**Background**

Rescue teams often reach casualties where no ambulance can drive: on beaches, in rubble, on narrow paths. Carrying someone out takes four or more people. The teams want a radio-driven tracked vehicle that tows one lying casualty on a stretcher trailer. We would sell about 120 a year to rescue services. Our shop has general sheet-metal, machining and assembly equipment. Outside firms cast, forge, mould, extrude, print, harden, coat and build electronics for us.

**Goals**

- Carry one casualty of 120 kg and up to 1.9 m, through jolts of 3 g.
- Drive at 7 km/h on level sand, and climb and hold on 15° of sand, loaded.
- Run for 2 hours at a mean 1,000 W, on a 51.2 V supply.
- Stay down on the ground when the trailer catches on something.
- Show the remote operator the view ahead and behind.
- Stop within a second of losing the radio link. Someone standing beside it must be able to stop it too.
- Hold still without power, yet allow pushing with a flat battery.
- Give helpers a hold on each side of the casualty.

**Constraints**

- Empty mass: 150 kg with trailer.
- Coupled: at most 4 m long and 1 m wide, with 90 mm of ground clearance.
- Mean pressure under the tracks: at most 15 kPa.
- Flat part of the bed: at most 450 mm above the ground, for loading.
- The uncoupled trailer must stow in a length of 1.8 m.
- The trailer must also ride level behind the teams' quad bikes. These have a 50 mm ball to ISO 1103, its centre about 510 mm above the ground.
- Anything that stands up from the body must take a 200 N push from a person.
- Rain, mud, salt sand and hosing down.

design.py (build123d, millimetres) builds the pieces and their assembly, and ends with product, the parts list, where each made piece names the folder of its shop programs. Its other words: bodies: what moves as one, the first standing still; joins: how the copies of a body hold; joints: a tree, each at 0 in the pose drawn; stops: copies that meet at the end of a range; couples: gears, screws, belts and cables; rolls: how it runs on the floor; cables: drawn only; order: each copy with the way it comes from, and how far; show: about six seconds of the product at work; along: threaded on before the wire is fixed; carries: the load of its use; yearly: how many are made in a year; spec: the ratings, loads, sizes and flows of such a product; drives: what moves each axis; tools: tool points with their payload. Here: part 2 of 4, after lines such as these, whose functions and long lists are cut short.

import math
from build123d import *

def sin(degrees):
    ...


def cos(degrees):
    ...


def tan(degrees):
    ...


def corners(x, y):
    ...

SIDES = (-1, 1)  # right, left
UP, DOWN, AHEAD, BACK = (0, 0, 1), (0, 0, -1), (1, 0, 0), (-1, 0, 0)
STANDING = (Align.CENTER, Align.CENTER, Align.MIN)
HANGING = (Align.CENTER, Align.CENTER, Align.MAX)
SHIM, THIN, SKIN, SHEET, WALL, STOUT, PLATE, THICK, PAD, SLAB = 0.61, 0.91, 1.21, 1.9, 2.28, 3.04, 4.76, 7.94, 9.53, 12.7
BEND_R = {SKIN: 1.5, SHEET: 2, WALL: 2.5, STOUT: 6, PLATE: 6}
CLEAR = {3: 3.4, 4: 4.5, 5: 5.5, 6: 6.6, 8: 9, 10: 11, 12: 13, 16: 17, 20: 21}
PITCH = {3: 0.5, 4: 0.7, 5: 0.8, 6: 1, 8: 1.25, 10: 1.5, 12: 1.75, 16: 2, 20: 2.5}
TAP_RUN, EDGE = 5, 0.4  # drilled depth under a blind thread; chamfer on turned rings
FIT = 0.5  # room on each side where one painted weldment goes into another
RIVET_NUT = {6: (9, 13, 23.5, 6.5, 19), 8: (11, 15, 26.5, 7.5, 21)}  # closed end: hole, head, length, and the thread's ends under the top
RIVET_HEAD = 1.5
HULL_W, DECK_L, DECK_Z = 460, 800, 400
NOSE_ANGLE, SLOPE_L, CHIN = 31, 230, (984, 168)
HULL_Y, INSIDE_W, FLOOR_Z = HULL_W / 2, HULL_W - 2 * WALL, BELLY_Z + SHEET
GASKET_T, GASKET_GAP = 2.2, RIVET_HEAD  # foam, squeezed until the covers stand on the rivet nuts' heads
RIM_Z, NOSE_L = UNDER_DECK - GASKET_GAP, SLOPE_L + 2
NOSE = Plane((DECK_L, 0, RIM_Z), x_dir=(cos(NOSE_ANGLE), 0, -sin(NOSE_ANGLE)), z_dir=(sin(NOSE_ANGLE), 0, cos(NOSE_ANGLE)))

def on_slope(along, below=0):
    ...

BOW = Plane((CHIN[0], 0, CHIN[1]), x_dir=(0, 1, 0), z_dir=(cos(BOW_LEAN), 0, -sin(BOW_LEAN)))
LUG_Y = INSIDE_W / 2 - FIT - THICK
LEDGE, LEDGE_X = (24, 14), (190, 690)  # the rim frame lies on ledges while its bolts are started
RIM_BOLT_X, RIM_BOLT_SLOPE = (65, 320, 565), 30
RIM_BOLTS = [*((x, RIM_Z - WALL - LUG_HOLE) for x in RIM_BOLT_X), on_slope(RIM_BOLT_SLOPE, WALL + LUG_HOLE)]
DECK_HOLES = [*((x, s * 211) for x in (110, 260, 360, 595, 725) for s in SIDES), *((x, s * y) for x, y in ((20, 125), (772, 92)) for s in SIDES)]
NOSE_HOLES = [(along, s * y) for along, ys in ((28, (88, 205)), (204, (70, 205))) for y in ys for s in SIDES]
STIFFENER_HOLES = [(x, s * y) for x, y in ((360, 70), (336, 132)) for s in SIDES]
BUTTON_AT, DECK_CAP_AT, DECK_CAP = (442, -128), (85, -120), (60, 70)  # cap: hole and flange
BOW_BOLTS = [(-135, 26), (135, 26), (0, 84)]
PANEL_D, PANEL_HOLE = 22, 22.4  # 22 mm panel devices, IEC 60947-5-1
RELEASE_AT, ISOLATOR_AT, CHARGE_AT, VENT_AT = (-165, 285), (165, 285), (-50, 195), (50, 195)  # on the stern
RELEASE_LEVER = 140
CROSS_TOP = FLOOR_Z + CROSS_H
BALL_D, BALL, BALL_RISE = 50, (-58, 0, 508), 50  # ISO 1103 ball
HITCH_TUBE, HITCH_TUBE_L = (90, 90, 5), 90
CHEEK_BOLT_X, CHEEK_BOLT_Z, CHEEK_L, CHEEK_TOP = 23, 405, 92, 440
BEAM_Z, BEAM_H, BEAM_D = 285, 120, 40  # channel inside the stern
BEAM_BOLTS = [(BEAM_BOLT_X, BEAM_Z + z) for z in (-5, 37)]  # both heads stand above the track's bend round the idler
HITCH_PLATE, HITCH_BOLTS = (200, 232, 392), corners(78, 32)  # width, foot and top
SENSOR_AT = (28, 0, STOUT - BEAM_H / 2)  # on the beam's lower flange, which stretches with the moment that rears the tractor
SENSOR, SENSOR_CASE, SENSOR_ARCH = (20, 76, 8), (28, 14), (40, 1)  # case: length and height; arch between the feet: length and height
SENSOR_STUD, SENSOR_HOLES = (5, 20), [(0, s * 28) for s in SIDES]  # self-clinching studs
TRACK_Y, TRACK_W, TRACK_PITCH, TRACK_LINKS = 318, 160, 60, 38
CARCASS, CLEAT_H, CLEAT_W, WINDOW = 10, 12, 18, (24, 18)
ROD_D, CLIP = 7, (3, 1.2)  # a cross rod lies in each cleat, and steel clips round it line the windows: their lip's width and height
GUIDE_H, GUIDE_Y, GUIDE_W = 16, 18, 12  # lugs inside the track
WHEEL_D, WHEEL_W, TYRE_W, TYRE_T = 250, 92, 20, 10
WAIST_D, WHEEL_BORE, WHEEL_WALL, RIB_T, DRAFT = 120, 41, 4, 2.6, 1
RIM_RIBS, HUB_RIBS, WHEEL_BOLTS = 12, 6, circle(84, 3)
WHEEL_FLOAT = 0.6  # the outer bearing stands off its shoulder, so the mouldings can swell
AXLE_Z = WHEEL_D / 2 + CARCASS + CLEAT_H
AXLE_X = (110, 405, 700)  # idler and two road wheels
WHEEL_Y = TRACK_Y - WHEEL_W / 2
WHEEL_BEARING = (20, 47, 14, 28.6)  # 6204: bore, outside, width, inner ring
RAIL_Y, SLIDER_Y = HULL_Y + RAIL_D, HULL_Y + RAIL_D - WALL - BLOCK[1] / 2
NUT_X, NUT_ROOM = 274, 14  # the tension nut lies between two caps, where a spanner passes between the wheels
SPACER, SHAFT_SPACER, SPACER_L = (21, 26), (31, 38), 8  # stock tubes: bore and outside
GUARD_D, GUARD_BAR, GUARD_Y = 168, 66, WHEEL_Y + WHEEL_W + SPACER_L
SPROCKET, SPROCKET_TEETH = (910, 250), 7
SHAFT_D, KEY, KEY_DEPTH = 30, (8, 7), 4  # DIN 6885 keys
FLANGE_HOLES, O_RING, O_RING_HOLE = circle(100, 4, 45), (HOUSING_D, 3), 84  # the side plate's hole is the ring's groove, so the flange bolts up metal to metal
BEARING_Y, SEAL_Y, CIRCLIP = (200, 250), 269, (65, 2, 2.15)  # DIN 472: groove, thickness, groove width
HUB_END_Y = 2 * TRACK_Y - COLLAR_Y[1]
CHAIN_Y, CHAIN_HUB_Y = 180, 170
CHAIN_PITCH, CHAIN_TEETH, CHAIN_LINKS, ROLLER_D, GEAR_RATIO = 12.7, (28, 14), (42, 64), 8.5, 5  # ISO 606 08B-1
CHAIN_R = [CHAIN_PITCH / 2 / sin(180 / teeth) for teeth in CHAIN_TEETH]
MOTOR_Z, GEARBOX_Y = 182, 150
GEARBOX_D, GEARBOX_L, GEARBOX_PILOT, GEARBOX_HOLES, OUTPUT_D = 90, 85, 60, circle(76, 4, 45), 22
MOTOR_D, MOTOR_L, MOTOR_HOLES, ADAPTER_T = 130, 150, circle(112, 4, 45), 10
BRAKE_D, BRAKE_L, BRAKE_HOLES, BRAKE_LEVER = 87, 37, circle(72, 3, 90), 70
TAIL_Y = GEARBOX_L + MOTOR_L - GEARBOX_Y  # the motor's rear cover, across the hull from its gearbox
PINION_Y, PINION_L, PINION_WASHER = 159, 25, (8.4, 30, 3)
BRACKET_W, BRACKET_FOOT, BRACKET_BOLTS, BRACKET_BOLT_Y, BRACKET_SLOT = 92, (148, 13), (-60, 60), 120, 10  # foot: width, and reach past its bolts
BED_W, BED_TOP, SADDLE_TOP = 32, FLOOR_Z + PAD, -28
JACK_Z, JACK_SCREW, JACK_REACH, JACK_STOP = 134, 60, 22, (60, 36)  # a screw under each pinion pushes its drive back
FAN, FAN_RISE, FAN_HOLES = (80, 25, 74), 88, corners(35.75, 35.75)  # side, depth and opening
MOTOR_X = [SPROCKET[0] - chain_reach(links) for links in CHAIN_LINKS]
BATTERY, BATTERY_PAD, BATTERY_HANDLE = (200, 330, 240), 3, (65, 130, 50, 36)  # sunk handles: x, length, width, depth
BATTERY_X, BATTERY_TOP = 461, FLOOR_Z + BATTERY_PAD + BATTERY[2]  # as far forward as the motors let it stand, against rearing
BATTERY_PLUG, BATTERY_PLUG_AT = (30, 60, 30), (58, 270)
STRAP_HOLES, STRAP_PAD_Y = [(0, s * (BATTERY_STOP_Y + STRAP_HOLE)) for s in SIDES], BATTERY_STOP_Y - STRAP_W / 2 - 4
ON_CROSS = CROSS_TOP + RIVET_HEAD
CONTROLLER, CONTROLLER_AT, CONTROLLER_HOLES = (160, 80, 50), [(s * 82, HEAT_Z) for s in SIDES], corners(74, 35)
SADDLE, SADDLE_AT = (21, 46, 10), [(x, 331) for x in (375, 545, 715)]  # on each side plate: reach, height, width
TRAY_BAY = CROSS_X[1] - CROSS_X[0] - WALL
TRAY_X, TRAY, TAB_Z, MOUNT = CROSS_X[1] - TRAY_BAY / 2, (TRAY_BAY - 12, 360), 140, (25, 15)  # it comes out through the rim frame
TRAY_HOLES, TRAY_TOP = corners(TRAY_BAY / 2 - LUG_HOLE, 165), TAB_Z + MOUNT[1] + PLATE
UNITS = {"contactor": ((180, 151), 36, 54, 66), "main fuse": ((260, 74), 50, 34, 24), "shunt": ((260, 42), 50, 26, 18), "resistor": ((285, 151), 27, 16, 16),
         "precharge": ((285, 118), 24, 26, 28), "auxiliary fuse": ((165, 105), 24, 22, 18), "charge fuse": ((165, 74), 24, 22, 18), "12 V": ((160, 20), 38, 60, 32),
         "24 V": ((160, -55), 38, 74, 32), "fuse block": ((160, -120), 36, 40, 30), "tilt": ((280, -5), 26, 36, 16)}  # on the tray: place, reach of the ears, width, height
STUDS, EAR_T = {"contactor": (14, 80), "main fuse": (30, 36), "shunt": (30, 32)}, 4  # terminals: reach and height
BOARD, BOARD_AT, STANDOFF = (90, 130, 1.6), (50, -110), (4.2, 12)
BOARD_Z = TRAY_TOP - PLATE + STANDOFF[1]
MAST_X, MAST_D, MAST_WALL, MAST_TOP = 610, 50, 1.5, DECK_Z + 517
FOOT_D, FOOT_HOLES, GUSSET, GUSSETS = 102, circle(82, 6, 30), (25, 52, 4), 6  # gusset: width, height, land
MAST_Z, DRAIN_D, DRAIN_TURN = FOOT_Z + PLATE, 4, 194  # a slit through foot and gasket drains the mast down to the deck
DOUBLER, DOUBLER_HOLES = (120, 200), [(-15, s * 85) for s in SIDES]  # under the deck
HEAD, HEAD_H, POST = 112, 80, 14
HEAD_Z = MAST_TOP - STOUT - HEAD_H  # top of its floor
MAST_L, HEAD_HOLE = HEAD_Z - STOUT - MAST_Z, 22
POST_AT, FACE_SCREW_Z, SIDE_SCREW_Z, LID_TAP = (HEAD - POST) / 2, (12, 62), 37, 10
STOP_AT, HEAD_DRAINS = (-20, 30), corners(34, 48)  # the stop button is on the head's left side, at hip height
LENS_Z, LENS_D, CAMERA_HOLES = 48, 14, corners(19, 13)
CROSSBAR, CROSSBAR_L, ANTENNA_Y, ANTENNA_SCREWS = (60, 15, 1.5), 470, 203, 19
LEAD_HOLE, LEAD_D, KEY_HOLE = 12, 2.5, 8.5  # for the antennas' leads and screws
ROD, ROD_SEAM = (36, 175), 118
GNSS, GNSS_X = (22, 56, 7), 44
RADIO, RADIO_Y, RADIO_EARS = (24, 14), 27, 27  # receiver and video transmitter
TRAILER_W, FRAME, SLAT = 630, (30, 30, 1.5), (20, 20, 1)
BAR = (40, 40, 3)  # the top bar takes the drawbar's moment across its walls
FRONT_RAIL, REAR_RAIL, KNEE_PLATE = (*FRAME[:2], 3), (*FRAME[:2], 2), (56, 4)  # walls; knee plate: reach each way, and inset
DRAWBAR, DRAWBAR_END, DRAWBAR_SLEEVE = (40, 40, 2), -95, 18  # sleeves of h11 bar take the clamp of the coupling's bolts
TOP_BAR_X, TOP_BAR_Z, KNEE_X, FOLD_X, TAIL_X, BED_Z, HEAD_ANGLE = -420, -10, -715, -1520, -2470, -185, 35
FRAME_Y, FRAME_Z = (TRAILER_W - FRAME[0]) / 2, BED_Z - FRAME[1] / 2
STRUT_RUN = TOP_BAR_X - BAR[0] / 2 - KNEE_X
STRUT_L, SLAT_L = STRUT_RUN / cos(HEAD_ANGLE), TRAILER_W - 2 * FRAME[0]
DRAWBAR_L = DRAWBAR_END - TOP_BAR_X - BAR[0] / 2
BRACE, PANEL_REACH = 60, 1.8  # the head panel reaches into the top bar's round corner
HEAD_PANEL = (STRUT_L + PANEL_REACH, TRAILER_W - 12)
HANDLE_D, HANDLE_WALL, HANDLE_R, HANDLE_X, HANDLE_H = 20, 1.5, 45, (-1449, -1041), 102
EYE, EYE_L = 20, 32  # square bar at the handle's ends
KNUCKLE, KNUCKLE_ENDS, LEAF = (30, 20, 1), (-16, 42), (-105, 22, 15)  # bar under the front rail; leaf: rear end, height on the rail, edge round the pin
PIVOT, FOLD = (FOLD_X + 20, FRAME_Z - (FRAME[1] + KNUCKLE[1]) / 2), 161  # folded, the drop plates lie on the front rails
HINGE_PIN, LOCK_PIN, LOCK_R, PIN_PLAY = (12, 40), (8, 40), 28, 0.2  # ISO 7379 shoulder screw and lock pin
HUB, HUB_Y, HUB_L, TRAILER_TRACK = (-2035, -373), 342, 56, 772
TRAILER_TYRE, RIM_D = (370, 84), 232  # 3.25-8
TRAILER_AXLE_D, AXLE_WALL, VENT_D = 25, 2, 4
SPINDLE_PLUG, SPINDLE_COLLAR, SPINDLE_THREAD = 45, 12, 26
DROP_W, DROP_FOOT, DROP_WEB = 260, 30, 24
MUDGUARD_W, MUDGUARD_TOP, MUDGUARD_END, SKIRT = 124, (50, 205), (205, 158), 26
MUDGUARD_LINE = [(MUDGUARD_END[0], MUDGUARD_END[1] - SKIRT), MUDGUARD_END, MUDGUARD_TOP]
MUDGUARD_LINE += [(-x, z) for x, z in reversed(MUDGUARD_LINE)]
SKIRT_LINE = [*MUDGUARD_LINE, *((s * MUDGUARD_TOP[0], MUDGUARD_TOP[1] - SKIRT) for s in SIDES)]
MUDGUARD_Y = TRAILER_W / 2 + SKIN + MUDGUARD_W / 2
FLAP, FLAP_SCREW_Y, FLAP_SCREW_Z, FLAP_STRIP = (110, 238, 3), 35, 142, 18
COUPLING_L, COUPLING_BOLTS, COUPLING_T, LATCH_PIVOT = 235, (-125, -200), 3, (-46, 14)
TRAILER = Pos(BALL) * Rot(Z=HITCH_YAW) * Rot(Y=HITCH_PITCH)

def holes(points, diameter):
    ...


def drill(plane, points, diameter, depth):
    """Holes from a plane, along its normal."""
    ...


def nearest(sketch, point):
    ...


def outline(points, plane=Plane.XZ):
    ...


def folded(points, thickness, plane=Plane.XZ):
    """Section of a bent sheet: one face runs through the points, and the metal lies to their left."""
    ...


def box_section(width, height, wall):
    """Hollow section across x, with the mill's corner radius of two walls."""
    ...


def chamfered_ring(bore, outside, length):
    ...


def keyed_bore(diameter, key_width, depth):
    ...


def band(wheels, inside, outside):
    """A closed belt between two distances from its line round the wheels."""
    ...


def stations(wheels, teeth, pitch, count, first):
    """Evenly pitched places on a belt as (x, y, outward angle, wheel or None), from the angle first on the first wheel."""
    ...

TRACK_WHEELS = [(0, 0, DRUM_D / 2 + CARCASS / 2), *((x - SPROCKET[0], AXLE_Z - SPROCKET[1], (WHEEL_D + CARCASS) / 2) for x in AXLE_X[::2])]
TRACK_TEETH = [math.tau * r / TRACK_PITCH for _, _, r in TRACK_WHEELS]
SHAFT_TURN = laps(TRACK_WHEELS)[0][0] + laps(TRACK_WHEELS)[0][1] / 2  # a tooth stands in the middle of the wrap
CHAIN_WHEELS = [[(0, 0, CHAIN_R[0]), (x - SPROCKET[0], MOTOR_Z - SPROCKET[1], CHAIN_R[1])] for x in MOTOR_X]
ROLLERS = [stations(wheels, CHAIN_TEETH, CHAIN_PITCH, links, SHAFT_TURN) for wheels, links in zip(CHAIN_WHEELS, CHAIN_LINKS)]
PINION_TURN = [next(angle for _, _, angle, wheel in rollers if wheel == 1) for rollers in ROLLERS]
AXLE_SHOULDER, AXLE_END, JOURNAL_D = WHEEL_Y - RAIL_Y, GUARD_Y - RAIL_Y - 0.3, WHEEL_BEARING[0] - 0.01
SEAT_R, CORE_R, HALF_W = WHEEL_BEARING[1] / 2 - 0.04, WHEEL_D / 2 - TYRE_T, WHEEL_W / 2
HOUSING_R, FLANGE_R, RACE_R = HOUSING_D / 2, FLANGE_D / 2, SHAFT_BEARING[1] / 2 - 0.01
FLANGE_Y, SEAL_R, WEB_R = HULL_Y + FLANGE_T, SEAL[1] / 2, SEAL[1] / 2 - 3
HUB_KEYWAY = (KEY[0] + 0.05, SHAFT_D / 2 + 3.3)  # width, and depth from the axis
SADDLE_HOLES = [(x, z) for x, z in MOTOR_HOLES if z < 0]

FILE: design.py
def make_mast_gusset():
    width, height, land = GUSSET
    with BuildPart() as part:
        extrude(outline([(0, 0), (width, 0), (width, land), (land, height), (0, height)], Plane.XY), WALL / 2, both=True)
    return part.part


RADIO_HOLES = corners(RADIO_EARS, RADIO_Y)


def make_head_floor():
    with BuildPart() as part:
        with BuildSketch():
            Rectangle(HEAD, HEAD)
            Circle(HEAD_HOLE / 2, mode=Mode.SUBTRACT)
            holes(RADIO_HOLES, 3)
            holes(HEAD_DRAINS, DRAIN_D)
        extrude(amount=STOUT)
    return part.part


def make_head_post():
    """Welded on its two inner faces only, so that the covers lie flat."""
    with BuildPart() as part:
        Box(POST, POST, HEAD_H, align=STANDING)
        drill(Plane.YZ.offset(-POST / 2), [(0, z) for z in FACE_SCREW_Z], 4, POST)
        drill(Plane.XZ.offset(-POST / 2), [(0, SIDE_SCREW_Z)], 5, POST)
        top = Plane((0, 0, HEAD_H), z_dir=DOWN)
        drill(top, [(0, 0)], 4, LID_TAP)
        drill(top, [(0, 0)], 4 - PITCH[4], LID_TAP + TAP_RUN / 2)
    return part.part


def make_head_face():
    with BuildPart() as part:
        with BuildSketch():
            with Locations((0, (HEAD_H - STOUT) / 2)):
                RectangleRounded(HEAD + 2 * SHEET, HEAD_H + STOUT, 2)
            holes([(s * POST_AT, z) for s in SIDES for z in FACE_SCREW_Z], CLEAR[4])
            with Locations((0, LENS_Z)):
                Circle(LENS_D / 2 + 0.25, mode=Mode.SUBTRACT)
                holes(CAMERA_HOLES, CLEAR[3])
        extrude(amount=SHEET)
    return part.part


def head_side(buttons):
    with BuildPart() as part:
        with BuildSketch():
            with Locations((0, (HEAD_H - STOUT) / 2)):
                Rectangle(HEAD - 0.6, HEAD_H + STOUT)
            with Locations((0, HEAD_H)):
                RectangleRounded(CROSSBAR[0] + 0.6, 2 * CROSSBAR[1] + 0.6, 2 * CROSSBAR[2], mode=Mode.SUBTRACT)
            holes([(s * POST_AT, SIDE_SCREW_Z) for s in SIDES], CLEAR[5])
            for x, z in buttons:
                holes([(-x, z)], PANEL_HOLE)
        extrude(amount=SHEET)
    return part.part


def make_head_side():
    return head_side([])


def make_stop_panel():
    return head_side([STOP_AT])


def make_head_lid():
    with BuildPart() as part:
        with BuildSketch():
            RectangleRounded(HEAD + 12, HEAD + 8, 4)
            holes(corners(POST_AT, POST_AT), CLEAR[4])
            holes([(GNSS_X, 20)], 6)
        extrude(amount=STOUT)
    return part.part


def make_crossbar():
    height = CROSSBAR[1]
    with BuildPart() as part:
        extrude(box_section(*CROSSBAR), CROSSBAR_L / 2, both=True)
        drill(Plane.XY, corners(ANTENNA_Y, ANTENNA_SCREWS), CLEAR[4], height / 2)
        drill(Plane.XY.offset(-height / 2), corners(ANTENNA_Y, ANTENNA_SCREWS), KEY_HOLE, height / 2)
        drill(Plane.XY, [(s * ANTENNA_Y, 0) for s in SIDES], LEAD_HOLE, height / 2)
        drill(Plane.XY.offset(-height / 2), [(s * RADIO_Y, 0) for s in SIDES], LEAD_HOLE, height / 2)
    return part.part


# Trailer


def make_front_rail():
    with BuildPart() as part:
        extrude(box_section(*FRONT_RAIL), KNEE_X - FOLD_X)
        drill(Plane.XZ.offset(-FRAME[0] / 2), [(x - FOLD_X, 0) for x in HANDLE_X], CLEAR[8], FRAME[0])
    return part.part


def make_rear_rail():
    with BuildPart() as part:
        extrude(box_section(*REAR_RAIL), FOLD_X - TAIL_X)
    return part.part


def make_knee_bar():
    with BuildPart() as part:
        extrude(box_section(*FRAME), TRAILER_W / 2, both=True)
    return part.part


def make_tail_bar():
    with BuildPart() as part:
        extrude(box_section(*FRAME), SLAT_L / 2, both=True)
    return part.part


def make_top_bar():
    with BuildPart() as part:
        extrude(box_section(*BAR), TRAILER_W / 2, both=True)
    return part.part


def make_strut():
    lean = FRAME[0] * tan(HEAD_ANGLE)
    mitred = [(i * STRUT_L / 2 + j * lean, j * FRAME[0]) for i, j in ((-1, -1), (1, -1), (1, 1), (-1, 1))]
    with BuildPart() as part:
        extrude(box_section(*FRONT_RAIL), STRUT_L, both=True)
        extrude(outline(mitred, Plane.XY), FRAME[1], both=True, mode=Mode.INTERSECT)
    return part.part


def make_knee_plate():
    """Welded over the mitre on the inner faces of rail and strut; its origin is the top of the mitre."""
    reach, inset = KNEE_PLATE
    depth = FRAME[1] - inset
    up_strut = [(reach * cos(HEAD_ANGLE) + down * sin(HEAD_ANGLE), reach * sin(HEAD_ANGLE) - down * cos(HEAD_ANGLE)) for down in (depth, inset)]
    with BuildPart() as part:
        with BuildSketch() as plate:
            Polygon((-reach, -inset), (-reach, -depth), (depth * tan(HEAD_ANGLE / 2), -depth), *up_strut, align=None)
            fillet(plate.vertices(), inset)
        extrude(amount=STOUT)
    return part.part


def make_drawbar():
    with BuildPart() as part:
        extrude(box_section(*DRAWBAR), DRAWBAR_L)
        drill(Plane.XZ.offset(-DRAWBAR[0] / 2), [(x - DRAWBAR_END + DRAWBAR_L, 0) for x in COUPLING_BOLTS], DRAWBAR_SLEEVE, DRAWBAR[0])
    return part.part


def make_drawbar_sleeve():
    return chamfered_ring(CLEAR[12], DRAWBAR_SLEEVE, DRAWBAR[0])


def make_drawbar_gusset():
    with BuildPart() as part:
        extrude(outline([(5, 0), (BRACE, 0), (BRACE, 4), (4, BRACE), (0, BRACE), (0, 5)], Plane.XY), WALL / 2, both=True)
    return part.part


def make_slat():
    with BuildPart() as part:
        extrude(box_section(*SLAT), SLAT_L / 2, both=True)
    return part.part


def make_head_panel():
    with BuildPart() as part:
        with BuildSketch():
            RectangleRounded(*HEAD_PANEL, 2)
        extrude(amount=THIN)
    return part.part


LOCK_HOLES = [(LOCK_R * cos(turn), -LOCK_R * sin(turn)) for turn in (0, FOLD)]  # the lock pin's holes in the leaves, open and folded
LEAF_TOP, LEAF_LOW = (FRAME_Z - PIVOT[1] + s * LEAF[1] / 2 for s in (1, -1))
LEAF_NECK = -LOCK_R - 25


def hinge_leaf(nose, locks):
    """Welded to the rear rail over a shim, so that it clears the front half; its origin is the pin."""
    back, _, edge = LEAF
    with BuildPart() as part:
        with BuildSketch() as leaf:
            Polygon((back, LEAF_TOP), (back, LEAF_LOW), (-LOCK_R - 8, -edge - 5), (-edge, -edge - 5), *nose, (LEAF_NECK, LEAF_TOP), align=None)
            fillet(leaf.vertices(), 4)
            holes([(0, 0)], HINGE_PIN[0] + PIN_PLAY)
            holes(locks, LOCK_PIN[0] + PIN_PLAY)
        extrude(amount=STOUT)
    return part.part


def make_hinge_leaf():
    edge = LEAF[2]
    return hinge_leaf([(edge, -edge), (LOCK_R + 10, -9), (LOCK_R + 10, 9), (-edge, LEAF_TOP)], LOCK_HOLES)


def make_inner_leaf():
    """It is cut back to pass under the slats."""
    edge, under = LEAF[2], BED_Z - SLAT[1] - PIVOT[1] - 1
    return hinge_leaf([(edge - 5, -edge), (edge, -5), (edge, 7), (0, under - 1), (LEAF_NECK, under)], LOCK_HOLES[1:])


def make_leaf_shim():
    """The leaf's fillet weld runs over its edges into the rail."""
    with BuildPart() as part:
        with BuildSketch():
            with Locations((LEAF[0], LEAF_LOW)):
                RectangleRounded(LEAF_NECK - LEAF[0], LEAF[1], 4, align=(Align.MIN, Align.MIN))
        extrude(amount=SHIM)
    return part.part


def make_hinge_knuckle():
    """Welded along both sides under the front rail; its origin is the pin."""
    with BuildPart() as part:
        with BuildSketch(Plane.YZ.offset(KNUCKLE_ENDS[0])):
            RectangleRounded(*KNUCKLE)
        extrude(amount=KNUCKLE_ENDS[1] - KNUCKLE_ENDS[0])
        side = Plane.XZ.offset(-KNUCKLE[0] / 2)
        drill(side, [(0, 0)], HINGE_PIN[0], KNUCKLE[0])
        drill(side, LOCK_HOLES[:1], LOCK_PIN[0] + PIN_PLAY, KNUCKLE[0])
    return part.part


HANDLE_L = HANDLE_X[1] - HANDLE_X[0]


def make_handle():
    with BuildPart() as part:
        with BuildLine(Plane.XZ):
            FilletPolyline((0, EYE_L / 2), (0, HANDLE_H), (HANDLE_L, HANDLE_H), (HANDLE_L, EYE_L / 2), radius=HANDLE_R)
        with BuildSketch(Plane.XY.offset(EYE_L / 2)):
            Circle(HANDLE_D / 2)
            Circle(HANDLE_D / 2 - HANDLE_WALL, mode=Mode.SUBTRACT)
        sweep()
    return part.part


def make_handle_eye():
    with BuildPart() as part:
        with BuildSketch():
            RectangleRounded(EYE, EYE, 2)
        extrude(amount=EYE_L / 2, both=True)
        drill(Plane.XZ.offset(-EYE / 2), [(0, 0)], CLEAR[8], EYE)
    return part.part


def make_drop_plate():
    rise = BED_Z - FRAME[1] - HUB[1]
    with BuildPart() as part:
        with BuildSketch() as plate:
            Polygon((-DROP_FOOT, -DROP_FOOT), (DROP_FOOT, -DROP_FOOT), (DROP_W / 2, rise - 10), (DROP_W / 2, rise), (-DROP_W / 2, rise), (-DROP_W / 2, rise - 10), align=None)
            fillet(plate.vertices().group_by(Axis.Y)[0], 20)
            holes([(0, 0)], TRAILER_AXLE_D + 0.4)
        extrude(amount=STOUT / 2, both=True)
        with BuildSketch() as window:
            reach = DROP_W / 2 - 2 * DROP_WEB
            Polygon((0, DROP_WEB), (reach, rise - DROP_WEB), (-reach, rise - DROP_WEB), align=None)
            fillet(window.vertices(), 12)
        extrude(amount=STOUT, both=True, mode=Mode.SUBTRACT)
    return part.part


AXLE_TUBE_Y = HUB_Y - SPINDLE_COLLAR


def make_axle_tube():
    with BuildPart() as part:
        with BuildSketch():
            Circle(TRAILER_AXLE_D / 2)
            Circle(TRAILER_AXLE_D / 2 - AXLE_WALL, mode=Mode.SUBTRACT)
        extrude(amount=AXLE_TUBE_Y, both=True)
        drill(Plane.YZ, [(0, 0)], VENT_D, TRAILER_AXLE_D)
    return part.part


SPINDLE_SHOULDER, SPINDLE_END, PLUG_R = HUB_L - 0.5, HUB_L + SPINDLE_THREAD, TRAILER_AXLE_D / 2 - AXLE_WALL - 0.15
SPINDLE = [(6.5, SPINDLE_END), (8, SPINDLE_END - 1.5), (8, SPINDLE_SHOULDER), (JOURNAL_D / 2 - 0.8, SPINDLE_SHOULDER), (JOURNAL_D / 2, SPINDLE_SHOULDER - 0.8), (JOURNAL_D / 2, 0), (TRAILER_AXLE_D / 2, 0)]
SPINDLE_TAIL = [(PLUG_R - 1, -SPINDLE_COLLAR - SPINDLE_PLUG), (PLUG_R, 1 - SPINDLE_COLLAR - SPINDLE_PLUG), (PLUG_R, -SPINDLE_COLLAR), (TRAILER_AXLE_D / 2, -SPINDLE_COLLAR)]
SPINDLE_RELIEF = (13.2, 3.15)


def make_spindle():
    """Its origin is the shoulder that the hub's inner bearing stands on."""
    with BuildPart() as part:
        revolve(outline([(0, SPINDLE_END), *SPINDLE, *reversed(SPINDLE_TAIL), (0, SPINDLE_TAIL[0][1])]), Axis.Z)
        with BuildSketch(Plane.XY.offset(SPINDLE_SHOULDER)):
            Circle(JOURNAL_D / 2)
            Circle(SPINDLE_RELIEF[0] / 2, mode=Mode.SUBTRACT)
        extrude(amount=SPINDLE_RELIEF[1], mode=Mode.SUBTRACT)
    return part.part


def make_hub_spacer():
    return chamfered_ring(*SPACER, HUB_L - 2 * WHEEL_BEARING[2])


def make_mudguard():
    with BuildPart() as part:
        extrude(folded(MUDGUARD_LINE, SKIN), MUDGUARD_W / 2, both=True)
        drill(Plane.YZ.offset(-MUDGUARD_END[0]), [(s * FLAP_SCREW_Y, FLAP_SCREW_Z) for s in SIDES], CLEAR[5], SKIN)
    return part.part


def make_mudguard_skirt():
    with BuildPart() as part:
        with BuildSketch() as skirt:
            Polygon(*SKIRT_LINE, align=None)
            fillet([nearest(skirt, p) for p in MUDGUARD_LINE[1:-1]], BEND_R[SKIN] + SKIN)
        extrude(amount=SKIN)
    return part.part


def make_mud_flap():
    with BuildPart() as part:
        with BuildSketch():
            with Locations((0, (FLAP_STRIP - FLAP[1]) / 2)):
                RectangleRounded(*FLAP[:2], 6)
            holes([(s * FLAP_SCREW_Y, 0) for s in SIDES], CLEAR[5])
        extrude(amount=FLAP[2])
    return part.part


def make_flap_strip():
    with BuildPart() as part:
        with BuildSketch():
            RectangleRounded(FLAP[0], FLAP_STRIP, 4)
            holes([(s * FLAP_SCREW_Y, 0) for s in SIDES], CLEAR[5])
        extrude(amount=SHEET)
    return part.part


# Standard parts


def make_cap_screw(d, length):
    head, key = {3: (5.5, 2.5), 4: (7, 3), 5: (8.5, 4), 6: (10, 5), 8: (13, 6), 10: (16, 8)}[d]
    with BuildPart() as part:
        Cylinder(head / 2, d, align=STANDING)
        Cylinder(d / 2, length, align=HANGING)
        with BuildSketch(Plane.XY.offset(d)):
            RegularPolygon(key / 2, 6, major_radius=False)
        extrude(amount=-d / 2, mode=Mode.SUBTRACT)
    return part.part


def make_button_screw(d, length):
    head, height, key = {3: (5.7, 1.65, 2), 4: (7.6, 2.2, 2.5), 5: (9.5, 2.75, 3), 6: (10.5, 3.3, 4), 8: (14, 4.4, 5), 10: (17.5, 5.5, 6)}[d]
    with BuildPart() as part:
        revolve(outline([(0, -length), (d / 2, -length), (d / 2, 0), (head / 2, 0), (head / 2, 0.15 * height), (0.43 * head, 0.5 * height), (0.23 * head, height), (0, height)]), Axis.Z)
        with BuildSketch(Plane.XY.offset(height)):
            RegularPolygon(key / 2, 6, major_radius=False)
        extrude(amount=-0.6 * height, mode=Mode.SUBTRACT)
    return part.part


FLATS = {5: 8, 6: 10, 8: 13, 10: 16, 12: 18, 16: 24, 20: 30, PANEL_D: 27}


def make_hex_bolt(d, length):
    with BuildPart() as part:
        with BuildSketch():
            RegularPolygon(FLATS[d] / 2, 6, major_radius=False)
        extrude(amount={8: 5.3, 10: 6.4, 12: 7.5}[d])
        Cylinder(d / 2, length, align=HANGING)
    return part.part


def make_nut(d):
    hexagon, height = {5: (4.7, 6.2), 6: (5.2, 7), 8: (6.8, 9.2), 10: (8.4, 11.4), 12: (10.8, 14.4), 16: (14.8, 19.6), 20: (18, 24), PANEL_D: (4, 4)}[d]
    with BuildPart() as part:
        with BuildSketch():
            RegularPolygon(FLATS[d] / 2, 6, major_radius=False)
        extrude(amount=hexagon)
        Cylinder(0.45 * FLATS[d], height, align=STANDING)
        Hole(d / 2)
    return part.part


def make_ring(bore, outside, width):
    with BuildPart() as part:
        Cylinder(outside / 2, width, align=STANDING)
        Hole(bore / 2)
    return part.part


def make_rivet_nut(d):
    """Its origin is under its head; the bulb that setting raises behind the sheet is left off."""
    hole, head, length, _, depth = RIVET_NUT[d]
    with BuildPart() as part:
        Cylinder(head / 2, RIVET_HEAD, align=STANDING)
        Cylinder(hole / 2, length - RIVET_HEAD, align=HANGING)
        drill(Plane.XY.offset(RIVET_HEAD - depth), [(0, 0)], d, depth)
    return part.part


def make_grommet(hole, wall, bore, lip=2):
    """Its origin is under its flange; a tapered lip snaps behind the wall. Without a bore it is a blanking plug."""
    r = hole / 2
    with BuildPart() as part:
        revolve(outline([(bore / 2, 1.5), (r + lip, 1.5), (r + lip, 0), (r, 0), (r, -wall), (r + 0.6, -wall), (r - 0.5, -wall - 2), (bore / 2, -wall - 2)]), Axis.Z)
    return part.part


def make_threaded_rod(d, length):
    with BuildPart() as part:
        Cylinder(d / 2, length, align=HANGING)
    return part.part

def make_clinch_stud(d, length):
    """Its origin is in the sheet's far face; the head that sinks flush there is left off."""
    with BuildPart() as part:
        Cylinder(d / 2, length, align=STANDING)
    return part.part


def make_o_ring(bore, cord):
    with BuildPart() as part:
        Torus((bore + cord) / 2, cord / 2)
    return part.part


HINGE_THREAD = (10, 16)


def make_shoulder_screw():
    with BuildPart() as part:
        Cylinder(9, 9, align=STANDING)
        Cylinder(HINGE_PIN[0] / 2 - 0.02, HINGE_PIN[1], align=HANGING)
        Cylinder(HINGE_THREAD[0] / 2, HINGE_PIN[1] + HINGE_THREAD[1], align=HANGING)
        with BuildSketch(Plane.XY.offset(9)):
            RegularPolygon(3, 6, major_radius=False)
        extrude(amount=-5, mode=Mode.SUBTRACT)
    return part.part


def make_lock_pin():
    """The balls near its tip are drawn sunk."""
    r, grip = LOCK_PIN[0] / 2 - 0.02, LOCK_PIN[1]
    with BuildPart() as part:
        revolve(outline([(0, -grip - 8), (r - 1, -grip - 8), (r, -grip - 6), (r, 0), (6.5, 0), (6.5, 3), (5, 5), (5, 12), (9, 14), (9, 18), (3, 18), (3, 21), (0, 21)]), Axis.Z)
    return part.part


def make_cable_saddle():
    """Its origin is the middle of its adhesive base; the gate in its loop is left off."""
    reach, height, width = SADDLE
    with BuildPart() as part:
        with BuildSketch(Plane.YZ):
            RectangleRounded(height, reach, 3, align=(Align.CENTER, Align.MIN))
            with Locations((0, reach / 2)):
                RectangleRounded(height - 3, reach - 3, 1.5, mode=Mode.SUBTRACT)
        extrude(amount=width / 2, both=True)
        Box(2 * width, height, 1.5, align=STANDING)
    return part.part


BALL_SIZE = 0.6  # of a bearing's section


def raceway(bore, outside, width, play=0):
    return Pos(0, 0, width / 2) * Solid.make_torus((outside + bore) / 4, BALL_SIZE * (outside - bore) / 4 - play)


def make_inner_ring(bore, outside, width, split):
    with BuildPart() as part:
        add(make_ring(bore, split, width))
        add(raceway(bore, outside, width), mode=Mode.SUBTRACT)
    return part.part


def make_outer_ring(bore, outside, width, split):
    """With the balls and seals, which stand back from the faces."""
    a, b, c = split / 2 + 0.05, outside / 2 - 3, outside / 2
    with BuildPart() as part:
        revolve(outline([(a, 0.3), (b, 0.3), (b, 0), (c, 0), (c, width), (b, width), (b, width - 0.3), (a, width - 0.3)]), Axis.Z)
        add(raceway(bore, outside, width, 0.05))
    return part.part


def make_circlip():
    with BuildPart() as part:
        with BuildSketch():
            Circle(CIRCLIP[0] / 2)
            Circle(RACE_R - 3.5, mode=Mode.SUBTRACT)
            Rectangle(CIRCLIP[0], 14, align=(Align.MIN, Align.CENTER), mode=Mode.SUBTRACT)
        extrude(amount=CIRCLIP[1])
    return part.part


def make_key(width, height, length):
    """Along z, standing on x = 0."""
    with BuildPart() as part:
        with BuildSketch(Plane.YZ):
            SlotOverall(length, width, rotation=90)
        extrude(amount=height)
    return part.part


def make_tube_plug(width, height, wall):
    with BuildPart() as part:
        with BuildSketch():
            RectangleRounded(width, height, 2 * wall)
        extrude(amount=3)
        with BuildSketch():
            RectangleRounded(width - 2 * wall, height - 2 * wall, wall)
        extrude(amount=-12)
    return part.part


# Bought units


def make_track():
    """Its origin is the sprocket's axis."""
    places = stations(TRACK_WHEELS, TRACK_TEETH, TRACK_PITCH, 2 * TRACK_LINKS, SHAFT_TURN)
    places = [Pos(x, y) * Rot(Z=angle) for x, y, angle, _ in places]
    face, edge = CARCASS / 2, TRACK_W / 2
    arch = [(0, -edge), (face + 4, -edge), (face + 9, -0.7 * edge), (face + CLEAT_H, -0.35 * edge)]
    with BuildPart() as rib:
        extrude(outline([*arch, *((r, -z) for r, z in reversed(arch))]), CLEAT_W / 2, both=True)
        for s in SIDES:
            guide = [(0, -13), (0, 13), (-face, 13), (-face - GUIDE_H, 4), (-face - GUIDE_H, -4), (-face, -13)]
            extrude(outline(guide, Plane.XY.offset(s * GUIDE_Y)), GUIDE_W / 2, both=True)
        with Locations((face - ROD_D / 2, 0)):
            Cylinder(ROD_D / 2, TRACK_W + 1)
    with BuildPart() as part:
        extrude(band(TRACK_WHEELS, -face, face), edge, both=True)
        with Locations(*places[1::2]):
            add(rib.part)
        with Locations(*places[::2]):
            Box(face + CLIP[1], *(size + 2 * CLIP[0] for size in WINDOW), align=(Align.MIN, Align.CENTER, Align.CENTER))
            Box(2 * CARCASS, *WINDOW, mode=Mode.SUBTRACT)
    return part.part


def make_chain(k):
    """Its origin is the drive shaft's axis."""
    with BuildPart() as part:
        for s in SIDES:
            extrude(Plane.XY.offset(s * 5.7) * band(CHAIN_WHEELS[k], -5.5, 5.5), 1.7, both=True)
        with Locations(*((x, y) for x, y, _, _ in ROLLERS[k])):
            Cylinder(ROLLER_D / 2, 9)
    return part.part


def toothed(k):
    """Outline of a chain wheel, with a roller's seat on +x."""
    seat, r = ROLLER_D / 2 + 0.1, CHAIN_R[k]
    with BuildSketch() as wheel:
        Circle(r + 2.5)
        with PolarLocations(r, CHAIN_TEETH[k]):
            Circle(seat, mode=Mode.SUBTRACT)
            Polygon((-0.5 * seat, -0.85 * seat), (4, -seat - 2.6), (4, seat + 2.6), (-0.5 * seat, 0.85 * seat), align=None, mode=Mode.SUBTRACT)
    return wheel.sketch


def make_chain_wheel():
    length = BEARING_Y[0] - CHAIN_HUB_Y
    with BuildPart() as part:
        revolve(outline([(0, 0), (27, 0), (27, length - 9), (20, length - 8), (20, length), (0, length)]), Axis.Z)
        extrude(Plane.XY.offset(CHAIN_Y - CHAIN_HUB_Y) * toothed(0), 3.6, both=True)
        extrude(keyed_bore(SHAFT_D, *HUB_KEYWAY), length, mode=Mode.SUBTRACT)
    return part.part


def make_pinion():
    with BuildPart() as part:
        Cylinder(20, PINION_L, align=STANDING)
        extrude(Plane.XY.offset(CHAIN_Y - PINION_Y) * toothed(1), 3.6, both=True)
        extrude(keyed_bore(OUTPUT_D, 6.05, OUTPUT_D / 2 + 2.8), PINION_L, mode=Mode.SUBTRACT)
    return part.part


def make_gearbox():
    """Its origin is the middle of its output face."""
    r, back = GEARBOX_D / 2, -GEARBOX_L
    with BuildPart() as part:
        revolve(outline([(15, 4), (GEARBOX_PILOT / 2, 4), (GEARBOX_PILOT / 2, 0), (r, 0), (r, back + ADAPTER_T), (MOTOR_D / 2, back + ADAPTER_T), (MOTOR_D / 2, back),
                         (40, back), (40, back + 3), (17, back + 3), (17, -50), (33, -50), (33, -22), (15, -22)]), Axis.Z)
        drill(Plane.XY.offset(-17), GEARBOX_HOLES, 8, 17)
        drill(Plane.XY.offset(back), MOTOR_HOLES, CLEAR[6], ADAPTER_T)
    return part.part


PINION_SEAT = PINION_Y - GEARBOX_Y
OUTPUT_END, OUTPUT_KEY = PINION_SEAT + PINION_L - 0.5, (6, 6, 20)


def make_gearbox_output():
    """Planet carrier and output shaft."""
    with BuildPart() as part:
        revolve(outline([(0, -44), (32, -44), (32, -22.1), (14.95, -22.1), (14.95, PINION_SEAT), (OUTPUT_D / 2 - 0.01, PINION_SEAT), (OUTPUT_D / 2 - 0.01, OUTPUT_END), (0, OUTPUT_END)]), Axis.Z)
        drill(Plane((0, 0, OUTPUT_END), z_dir=DOWN), [(0, 0)], 8, 19)
        with Locations((OUTPUT_D / 2 - 3.5, 0, PINION_SEAT + PINION_L / 2)):
            add(make_key(OUTPUT_KEY[0] - 0.02, *OUTPUT_KEY[1:]), mode=Mode.SUBTRACT)
    return part.part


def flatted(diameter, plane):
    """A shaft's section with a flat 1.5 deep."""
    with BuildSketch(plane) as section:
        Circle(diameter / 2)
        with Locations((diameter / 2, 0)):
            Rectangle(3, diameter, mode=Mode.SUBTRACT)
    return section.sketch


def make_gearbox_input():
    """Input hub and sun wheel."""
    back = 4 - GEARBOX_L
    with BuildPart() as part:
        revolve(outline([(0, back), (16.95, back), (16.95, -49.9), (20, -49.9), (20, -44.1), (0, -44.1)]), Axis.Z)
        extrude(flatted(19.02, Plane.XY.offset(back)), 28, mode=Mode.SUBTRACT)
    return part.part


MOTOR_BOX = (-95, MOTOR_D / 2 + 9)  # the terminal box, along the axis and above it


def make_motor():
    """Finned case with end covers and stator; its origin is the middle of its flange."""
    r = MOTOR_D / 2
    with BuildPart() as part:
        revolve(outline([(10, 2.5), (39.98, 2.5), (39.98, 0), (r, 0), (r, -16), (r - 7, -16), (r - 7, 16 - MOTOR_L), (r, 16 - MOTOR_L), (r, -MOTOR_L), (10, -MOTOR_L),
                         (10, 20 - MOTOR_L), (32.5, 20 - MOTOR_L), (32.5, -20), (10, -20)]), Axis.Z)
        with Locations((0, 0, -MOTOR_L / 2)):
            with PolarLocations(r - 4.5, 24):
                Box(8, 4, MOTOR_L - 32)
        with Locations((0, MOTOR_BOX[1] - 3, MOTOR_BOX[0])):
            Box(56, 32, 50)
        drill(Plane.XY.offset(-13), MOTOR_HOLES, 6, 13)
        drill(Plane.XY.offset(-MOTOR_L), BRAKE_HOLES, 4, 13)
        drill(Plane.XY.offset(-MOTOR_L), SADDLE_HOLES, 6, 15)
    return part.part


def make_motor_rotor():
    with BuildPart() as part:
        revolve(outline([(0, 3), (9.95, 3), (9.95, -20.1), (32, -20.1), (32, 20.1 - MOTOR_L), (9.95, 20.1 - MOTOR_L), (9.95, -MOTOR_L), (0, -MOTOR_L)]), Axis.Z)
        extrude(flatted(19, Plane.XY.offset(3)), 27)
        extrude(flatted(14, Plane.XY.offset(-MOTOR_L - 22)), 22)
    return part.part


def make_brake():
    """Coil, springs and pressure plates round the disc, and the cam that a cable pulls to free it; z points away from the motor."""
    with BuildPart() as part:
        revolve(outline([(12, 0), (BRAKE_D / 2, 0), (BRAKE_D / 2, BRAKE_L), (0, BRAKE_L), (0, 24), (12, 24), (12, 14.1), (32, 14.1), (32, 5.9), (12, 5.9)]), Axis.Z)
        with Locations((0, BRAKE_D / 2 - 2, BRAKE_L / 2)):
            Box(16, BRAKE_LEVER - BRAKE_D / 2 + 2, 14, align=(Align.CENTER, Align.MIN, Align.CENTER))
        drill(Plane.XY, BRAKE_HOLES, CLEAR[4], BRAKE_L)
    return part.part


def make_brake_disc():
    with BuildPart() as part:
        revolve(outline([(0, 1), (11.5, 1), (11.5, 6), (31, 6), (31, 14), (11.5, 14), (11.5, 22), (0, 22)]), Axis.Z)
        extrude(flatted(14.02, Plane.XY), 22, mode=Mode.SUBTRACT)
    return part.part


def make_fan():
    """Frame, hub and blades in one, simplified; it blows toward +z."""
    side, depth, opening = FAN
    with BuildPart() as part:
        with BuildSketch():
            RectangleRounded(side, side, 4)
            Circle(opening / 2, mode=Mode.SUBTRACT)
            Circle(opening / 4)
            holes(FAN_HOLES, CLEAR[4])
        extrude(amount=depth)
        for turn in range(0, 360, 72):
            with Locations(Pos(0, 0, depth / 2) * Rot(Z=turn) * Pos(0.37 * opening, 0) * Rot(X=40)):
                Box(0.32 * opening, depth, 1.5)
    return part.part


def make_battery():
    """With its two sunk handles, and its plug on the rear face."""
    x, length, width, depth = BATTERY_HANDLE
    with BuildPart() as part:
        with BuildSketch():
            RectangleRounded(*BATTERY[:2], 8)
        extrude(amount=BATTERY[2])
        with Locations(*((s * x, 0, BATTERY[2]) for s in SIDES)):
            Box(width, length, depth, align=HANGING, mode=Mode.SUBTRACT)
            Box(14, length, 10, align=HANGING)
        with Locations((-BATTERY[0] / 2, BATTERY_PLUG_AT[0], BATTERY_PLUG_AT[1] - FLOOR_Z - BATTERY_PAD)):
            Box(*BATTERY_PLUG, align=(Align.MAX, Align.CENTER, Align.CENTER))
    return part.part


CONTROLLER_STUD, CONTROLLER_BLOCK, TERMINAL_H = (15, 22), (-35, 44, 64), 58  # studs: x and y; plug block: x and size


def make_controller():
    length, width, height = CONTROLLER
    with BuildPart() as part:
        Box(length, width, EAR_T, align=STANDING)
        Box(length - 24, width, height, align=STANDING)
        with Locations(*((CONTROLLER_STUD[0], s * CONTROLLER_STUD[1]) for s in SIDES)):
            Cylinder(9, TERMINAL_H, align=STANDING)
        with Locations((CONTROLLER_BLOCK[0], 0)):
            Box(*CONTROLLER_BLOCK[1:], TERMINAL_H, align=STANDING)
        drill(Plane.XY, CONTROLLER_HOLES, CLEAR[4], EAR_T)
    return part.part


def make_cased_unit(ears, width, height, studs=(), screw=4):
    """A potted case with a screw ear at each end, and terminal studs (x, height) on top."""
    with BuildPart() as part:
        with BuildSketch():
            RectangleRounded(2 * ears + 10, min(width, 30), 4)
            holes([(s * ears, 0) for s in SIDES], CLEAR[screw])
        extrude(amount=EAR_T)
        with BuildSketch():
            RectangleRounded(2 * ears - 12, width, 4)
        extrude(amount=height)
        for x, top in studs:
            with Locations((x, 0)):
                Cylinder(9, top, align=STANDING)
    return part.part


def make_tray_unit(name):
    return make_cased_unit(*UNITS[name][1:], [(s * STUDS[name][0], STUDS[name][1]) for s in SIDES] if name in STUDS else ())


def make_hitch_sensor():
    """A gauged steel bridge on two feet, with its potted amplifier on top."""
    with BuildPart() as part:
        with BuildSketch():
            RectangleRounded(*SENSOR[:2], 3)
            holes(SENSOR_HOLES, CLEAR[SENSOR_STUD[0]])
        extrude(amount=SENSOR[2])
        Box(SENSOR[0], *SENSOR_CASE, align=STANDING)
        Box(SENSOR[0], *SENSOR_ARCH, align=STANDING, mode=Mode.SUBTRACT)
    return part.part


def make_rubber_mount():
    with BuildPart() as part:
        Cylinder(MOUNT[0] / 2, MOUNT[1], align=STANDING)
        Cylinder(4, 8, align=HANGING)
        drill(Plane.XY.offset(MOUNT[1] - 9), [(0, 0)], 8, 9)
    return part.part


def make_panel_device(head, behind):
    """A head of the profile (r, z) on the panel's face, and an M22 body through it."""
    with BuildPart() as part:
        revolve(outline([(0, -behind), (PANEL_D / 2 - 1, -behind), (PANEL_D / 2 - 1, -12), (PANEL_D / 2, -12), (PANEL_D / 2, 0), *head, (0, head[-1][1])]), Axis.Z)
    return part.part


RELEASE_BEHIND = 50


def make_release_lever():
    """Turned by hand, it pulls both brakes' cables; lever and body in one."""
    with BuildPart() as part:
        add(make_panel_device([(15, 0), (15, 18)], RELEASE_BEHIND))
        with BuildSketch(Plane.XY.offset(6)):
            RectangleRounded(18, RELEASE_LEVER, 6, align=(Align.CENTER, Align.MIN))
        extrude(amount=8)
    return part.part


ISOLATOR_STUD = (14, 60)


def make_isolator():
    """Its body stands inside the hull, and its key outside."""
    with BuildPart() as part:
        Cylinder(28, ISOLATOR_STUD[1] - 14, align=STANDING)
        Cylinder(PANEL_D / 2, 12, align=HANGING)
        Box(19, 8, 34, align=HANGING)
        with Locations(*((s * ISOLATOR_STUD[0], 0) for s in SIDES)):
            Cylinder(9, ISOLATOR_STUD[1], align=STANDING)
    return part.part


def make_camera():
    with BuildPart() as part:
        Box(46, 32, 16, align=HANGING)
        Cylinder(LENS_D / 2, 5, align=STANDING)
        drill(Plane.XY.offset(-8), CAMERA_HOLES, 3, 8)
    return part.part


def make_rod_antenna():
    r, height = ROD[0] / 2, ROD[1]
    with BuildPart() as part:
        revolve(outline([(0, 0), (27, 0), (27, 8), (r + 1, 12), (r + 1, 50), (r, 52), (r, ROD_SEAM - 2), (r - 1.5, ROD_SEAM), (r, ROD_SEAM + 2), (r, height - 2), (r - 2, height), (0, height)]), Axis.Z)
        drill(Plane.XY, [(s * ANTENNA_SCREWS, 0) for s in SIDES], 4, 7.5)
    return part.part


def make_gnss_antenna():
    with BuildPart() as part:
        with BuildSketch():
            RectangleRounded(*GNSS[:2], 4)
        extrude(amount=GNSS[2])
        chamfer(part.edges().group_by(Axis.Z)[-1], 1.5)
    return part.part


BALL_SHANK = 38


def make_tow_ball():
    with BuildPart() as part:
        Sphere(BALL_D / 2)
        revolve(outline([(0, 0), (14, 0), (14, 8 - BALL_RISE), (22, 6 - BALL_RISE), (22, -BALL_RISE), (10, -BALL_RISE), (10, -BALL_RISE - BALL_SHANK), (0, -BALL_RISE - BALL_SHANK)]), Axis.Z)
    return part.part


def make_coupling():
    """Pressed channel with the ball's cup; its origin is the ball."""
    top, low, inside, cup = TOP_BAR_Z + DRAWBAR[1] / 2, TOP_BAR_Z - DRAWBAR[1] / 2, DRAWBAR[0] / 2, BALL_D / 2 + 0.1
    with BuildPart() as part:
        extrude(outline([(-COUPLING_L, low), (-110, low), (-30, -18), (0, -18), (0, 22), (-60, 22), (-90, top + COUPLING_T), (-COUPLING_L, top + COUPLING_T)]), inside + COUPLING_T, both=True)
        Sphere(cup + 5, arc_size1=0, align=STANDING)
        revolve(outline([(0, 0), (cup + 5, 0), (cup + 5, -14), (cup + 10, -16), (cup + 10, -18), (0, -18)]), Axis.Z)
        extrude(outline([(-COUPLING_L, low), (-14, low), (-14, 19), (-60, 19), (-90, top), (-COUPLING_L, top)]), inside, both=True, mode=Mode.SUBTRACT)
        Sphere(cup, mode=Mode.SUBTRACT)
        Cylinder(cup, 30, align=HANGING, mode=Mode.SUBTRACT)
        with Locations((LATCH_PIVOT[0], 0, 20)):
            Box(38, 14.4, 20, mode=Mode.SUBTRACT)
        with Locations(Plane.XZ.location * Pos(LATCH_PIVOT)):
            Cylinder(3, 2 * inside + 2)
        drill(Plane.XZ.offset(-2 * inside), [(x, TOP_BAR_Z) for x in COUPLING_BOLTS], CLEAR[12], 4 * inside)
    return part.part


def make_coupling_latch():
    """Handle and jaw."""
    with BuildPart() as part:
        extrude(outline([(-56, 8), (-36, -15), (-25, -15), (-22, -11), (-22, 4), (-34, 10), (-34, 90), (-56, 90)]), 7, both=True)
        with BuildSketch(Plane.XZ) as grip:
            Polygon((-32, 66), (-32, 102), (-148, 120), (-156, 104), (-58, 84), (-58, 66), align=None)
            fillet(nearest(grip, (-32, 102)), 16)
            fillet(nearest(grip, (-148, 120)), 8)
        extrude(amount=12, both=True)
        Sphere(BALL_D / 2 + 0.1, mode=Mode.SUBTRACT)
        drill(Plane.XZ.offset(-7), [LATCH_PIVOT], 6.1, 14)
    return part.part


RIM_MID, BEAD_R, BEAD_W, CAP_SEAT = TRAILER_TRACK / 2 - HUB_Y, 102, 29, 10
HUB_R = WHEEL_BEARING[1] / 2 - 0.008  # M7 bearing seat


def make_trailer_rim():
    """Pressed steel rim with its hub; z = 0 is the hub's inner end."""
    m, r, race = RIM_MID, RIM_D / 2, WHEEL_BEARING[2]
    with BuildPart() as part:
        revolve(outline([(HUB_R, 0), (28, 0), (28, HUB_L + CAP_SEAT), (HUB_R, HUB_L + CAP_SEAT), (HUB_R, HUB_L - race), (WHEEL_BORE / 2, HUB_L - race), (WHEEL_BORE / 2, race), (HUB_R, race)]), Axis.Z)
        revolve(outline([(27, m + 10), (48, m + 10), (58, m + 2), (93, m + 2), (93, m - 1), (57, m - 1), (47, m + 7), (27, m + 7)]), Axis.Z)
        half = [(BEAD_R - 8, 12), (BEAD_R, 18), (BEAD_R, BEAD_W), (r, BEAD_W), (r, BEAD_W + 7), (r - 2.5, BEAD_W + 7), (r - 3.5, BEAD_W + 2.5), (BEAD_R - 2.5, BEAD_W + 2.5), (BEAD_R - 2.5, 19.5), (BEAD_R - 10.5, 13.5)]
        revolve(outline([*((a, m + b) for a, b in half), *((a, m - b) for a, b in reversed(half))]), Axis.Z)
        with BuildSketch(Plane.XY.offset(m - 6)):
            with PolarLocations(76, 4, 30):
                RegularPolygon(7, 6)
        extrude(amount=14)
        with Locations(Rot(Z=-15) * Pos(BEAD_R - 8, 0, m + 15) * Rot(Y=-60)):
            Cylinder(4, 24, align=STANDING)  # valve
    return part.part


def make_trailer_tyre():
    r, w = TRAILER_TYRE[0] / 2, TRAILER_TYRE[1] / 2
    with BuildPart() as part:
        with BuildSketch(Plane.XZ):
            with BuildLine():
                Polyline((RIM_D / 2 + 1, -BEAD_W), (BEAD_R, -BEAD_W), (BEAD_R, BEAD_W), (RIM_D / 2 + 1, BEAD_W))
                for s in SIDES:
                    ThreePointArc((RIM_D / 2 + 1, s * BEAD_W), (r - 38, s * w), (r - 9, s * (w - 11)))
                ThreePointArc((r - 9, w - 11), (r, 0), (r - 9, 11 - w))
            make_face()
            with Locations((r - 40, 0)):
                Ellipse(31, w - 7, mode=Mode.SUBTRACT)
            with Locations((BEAD_R, 0)):
                Rectangle(50, 2 * BEAD_W - 16, mode=Mode.SUBTRACT)
            with Locations(*((r - drop, s * z) for z, drop in ((7, 0.5), (20, 3.5)) for s in SIDES)):
                Rectangle(6, 3, mode=Mode.SUBTRACT)
        revolve(axis=Axis.Z)
    return part.part


def make_dust_cap():
    with BuildPart() as part:
        revolve(outline([(HUB_R, -6), (HUB_R, 0), (26, 0), (26, 2), (22, 3), (20, 20), (0, 20), (0, 18), (18, 18), (HUB_R - 2, -6)]), Axis.Z)
    return part.part


# Places; where there is one a side, the right one comes first


def at(point, axis=UP, x=None):
    return Plane(point, x_dir=x, z_dir=axis).location


def across(x, z, out, side, turn=0, way=1):
    """On an axis across the vehicle, so far out on that side; z points outward (way -1: inward), x is turned up from forward."""
    return at((x, side * out, z), (0, side * way, 0), (cos(turn), 0, sin(turn)))


def upright(side, out, thickness, x=0, z=0):
    """For a plate whose outline is seen from the right, and which begins so far out on that side."""
    return at((x, out + thickness if side > 0 else -out, z), (0, -1, 0), AHEAD)


def crosswise(x, z):
    return at((x, 0, z), UP, (0, 1, 0))


def on_shaft(side, out, way=1):
    return across(*SPROCKET, out, side, SHAFT_TURN, way)


def placed(piece, places, frame=Location()):
    return [frame * place * piece for place in places]


def lifted(places, by):
    return [place * Pos(0, 0, by) for place in places]


def behind(places, grip):
    """For the nut on the other side of what a screw grips."""
    return [place * Pos(0, 0, -grip) * Rot(X=180) for place in places]


def spread(frames, points, by=0):
    return [frame * Pos(x, y, by) for frame in frames for x, y in points]


HULL_BOLTS = [*(across(x, z, HULL_Y, s) for s in SIDES for x, z in RIM_BOLTS),
              *(across(x, z, HULL_Y, s) for s in SIDES for x, z in BEAM_BOLTS),
              *spread([BOW.location], BOW_BOLTS)]
NOSE_BOLTS = spread([NOSE.location], NOSE_HOLES, GASKET_GAP + STOUT)
ON_DECK, ON_FOOT, ON_STRAPS = Pos(0, 0, DECK_Z), Pos(MAST_X, 0, MAST_Z), Pos(BATTERY_X, 0, ON_CROSS + SHEET)
STIFFENER_SCREWS, DOUBLER_SCREWS, MAST_SCREWS = spread([ON_DECK], STIFFENER_HOLES), spread([ON_DECK * Pos(MAST_X, 0)], DOUBLER_HOLES), spread([ON_FOOT], FOOT_HOLES)
RIVET_NUTS = [*spread([Pos(0, 0, RIM_Z)], DECK_HOLES), *spread([Pos(BATTERY_X, 0, CROSS_TOP)], STRAP_HOLES)]
LUGS = [*(upright(s, LUG_Y, THICK, x, z) * Rot(Z=180 - lean) for s in SIDES
          for x, z, lean in (*((x, RIM_Z - WALL, 0) for x in RIM_BOLT_X), (*on_slope(RIM_BOLT_SLOPE, WALL), NOSE_ANGLE))),
        *(at((TRAY_X + way * TRAY_BAY / 2, y, TAB_Z - THICK), UP, (0, way, 0)) for way in SIDES for x, y in TRAY_HOLES if x > 0),
        *(at((x - THICK / 2, s * (GEARBOX_Y + PLATE), JACK_Z), AHEAD, (0, 0, -s)) for x, s in zip(MOTOR_X, SIDES))]
LEDGES = [upright(s, INSIDE_W / 2 - PLATE, PLATE, x, RIM_Z - WALL) for s in SIDES for x in LEDGE_X]
STERN_DEVICES = [at((0, y, z), BACK, (0, -1, 0)) for y, z in (RELEASE_AT, CHARGE_AT, VENT_AT)]
STOP_DEVICE = at((MAST_X + STOP_AT[0], HEAD / 2 + SHEET, HEAD_Z + STOP_AT[1]), (0, 1, 0), AHEAD)
DECK_DEVICES = [Pos(*BUTTON_AT, DECK_Z), Pos(MAST_X, 0, DECK_Z)]
PANEL_NUTS = [*behind(STERN_DEVICES, SHEET), *behind(DECK_DEVICES, STOUT), at((0, *ISOLATOR_AT), BACK), *behind([STOP_DEVICE], SHEET)]
HITCH_BOLT_AT = [at((-PLATE, y, BEAM_Z + z), BACK) for y, z in HITCH_BOLTS]
CHEEK_BOLT_AT = [across(BALL[0] + k * CHEEK_BOLT_X, CHEEK_BOLT_Z, HITCH_TUBE[0] / 2 + FIT + PLATE, s) for s in SIDES for k in SIDES]
HITCH_NUTS = behind(HITCH_BOLT_AT, PLATE + SHEET + STOUT) + behind(CHEEK_BOLT_AT, PLATE + FIT + HITCH_TUBE[2])
BALL_NUT = at((BALL[0], 0, BALL[2] - BALL_RISE - HITCH_TUBE[2]), DOWN)
ON_FLANGE = Pos(SHEET, 0, BEAM_Z) * Pos(SENSOR_AT)
WHEELS = [across(x, AXLE_Z, WHEEL_Y, s) for s in SIDES for x in AXLE_X]
HALVES = [half for place in WHEELS for half in (place, place * Pos(0, 0, WHEEL_W) * Rot(X=180))]
WHEEL_BOLT_AT = spread(WHEELS, WHEEL_BOLTS, HALF_W + WHEEL_WALL)
WHEEL_NUT_AT = behind(WHEEL_BOLT_AT, 2 * WHEEL_WALL)
HUBS = [TRAILER * across(*HUB, HUB_Y, s) for s in SIDES]
WHEEL_BEARINGS = [place * Pos(0, 0, z) for places, width in ((WHEELS, WHEEL_W + WHEEL_FLOAT), (HUBS, HUB_L)) for place in places for z in (0, width - WHEEL_BEARING[2])]
GUARD_BOLTS = lifted(WHEELS, GUARD_Y + STOUT - WHEEL_Y)
TENSION_NUTS = [at((NUT_X, s * SLIDER_Y, AXLE_Z), BACK) for s in SIDES]
ON_RAILS = [at((0, s * HULL_Y, AXLE_Z), AHEAD, (0, s, 0)) for s in SIDES]
HOUSINGS = [across(*SPROCKET, 0, s) for s in SIDES]
HOUSING_SCREWS = spread(HOUSINGS, FLANGE_HOLES, FLANGE_Y)
SHAFT_BEARINGS = [on_shaft(s, out) for s in SIDES for out in BEARING_Y]
SHAFT_ENDS = [on_shaft(s, out, way) for s in SIDES for out, way in ((CHAIN_HUB_Y, -1), (HUB_END_Y, 1))]
BRACKETS = [Pos(x, s * GEARBOX_Y, MOTOR_Z) * Rot(Z=90 - 90 * s) for x, s in zip(MOTOR_X, SIDES)]
SADDLES = [Pos(x, -s * TAIL_Y, MOTOR_Z) * Rot(Z=90 + 90 * s) for x, s in zip(MOTOR_X, SIDES)]
BRACKET_BOLT_AT = [Pos(x + bolt, s * BRACKET_BOLT_Y, BED_TOP + PLATE) for x in MOTOR_X for s in SIDES for bolt in BRACKET_BOLTS]
FANS = [across(x, MOTOR_Z + FAN_RISE, GEARBOX_Y, s, way=-1) for x, s in zip(MOTOR_X, SIDES)]
GEARBOXES = [across(x, MOTOR_Z, GEARBOX_Y, s, 90 + 90 * s) for x, s in zip(MOTOR_X, SIDES)]

OUTPUTS = [across(x, MOTOR_Z, GEARBOX_Y, s, turn) for x, s, turn in zip(MOTOR_X, SIDES, PINION_TURN)]
MOTORS = lifted(GEARBOXES, -GEARBOX_L)
BRAKES = [place * Rot(Y=180) for place in lifted(MOTORS, -MOTOR_L)]
HEAT, ON_TRAY = BOW.offset(-SHEET - SLAB).location * Rot(Y=180), Pos(TRAY_X, 0, TRAY_TOP)
CONTROLLERS = [HEAT * Pos(-x, y) * Rot(Z=90 + 90 * s) for (x, y), s in zip(CONTROLLER_AT, SIDES)]
ON_UNIT = {name: Pos(*place, TRAY_TOP) for name, (place, *_) in UNITS.items()}
BOARD_PLACE = Pos(TRAY_X + BOARD_AT[0], BOARD_AT[1], BOARD_Z)
IN_HEAD = Pos(MAST_X, 0, HEAD_Z)
FACES = [IN_HEAD * at((way * HEAD / 2, 0, 0), (way, 0, 0), (0, way, 0)) for way in (1, -1)]
HEAD_SIDES = [IN_HEAD * at((0, s * HEAD / 2, 0), (0, s, 0), (-s, 0, 0)) for s in SIDES]
CAMERAS = spread(FACES, [(0, LENS_Z)])
STRUT_MID = Vector(KNEE_X + STRUT_RUN / 2, 0, BED_Z - FRAME[1] / 2 / cos(HEAD_ANGLE) + STRUT_RUN / 2 * tan(HEAD_ANGLE))
UP_STRUT, UNDER_STRUT = (cos(HEAD_ANGLE), 0, sin(HEAD_ANGLE)), (sin(HEAD_ANGLE), 0, -cos(HEAD_ANGLE))
PANEL_MID = STRUT_MID - (0, 0, FRAME[1] / 2 / cos(HEAD_ANGLE)) + Vector(UP_STRUT) * (PANEL_REACH / 2)
FLAPS = [at((HUB[0] - MUDGUARD_END[0], s * MUDGUARD_Y, HUB[1] + FLAP_SCREW_Z), BACK, (0, -1, 0)) for s in SIDES]
FLAP_SCREWS = spread(FLAPS, [(s * FLAP_SCREW_Y, 0) for s in SIDES])
EDGE_Y, INNER_Y, COUPLING_Y = TRAILER_W / 2, SLAT_L / 2, DRAWBAR[0] / 2 + COUPLING_T
HANDLE_Y, LEAF_Y = EDGE_Y + EYE / 2, EDGE_Y + SHIM + STOUT
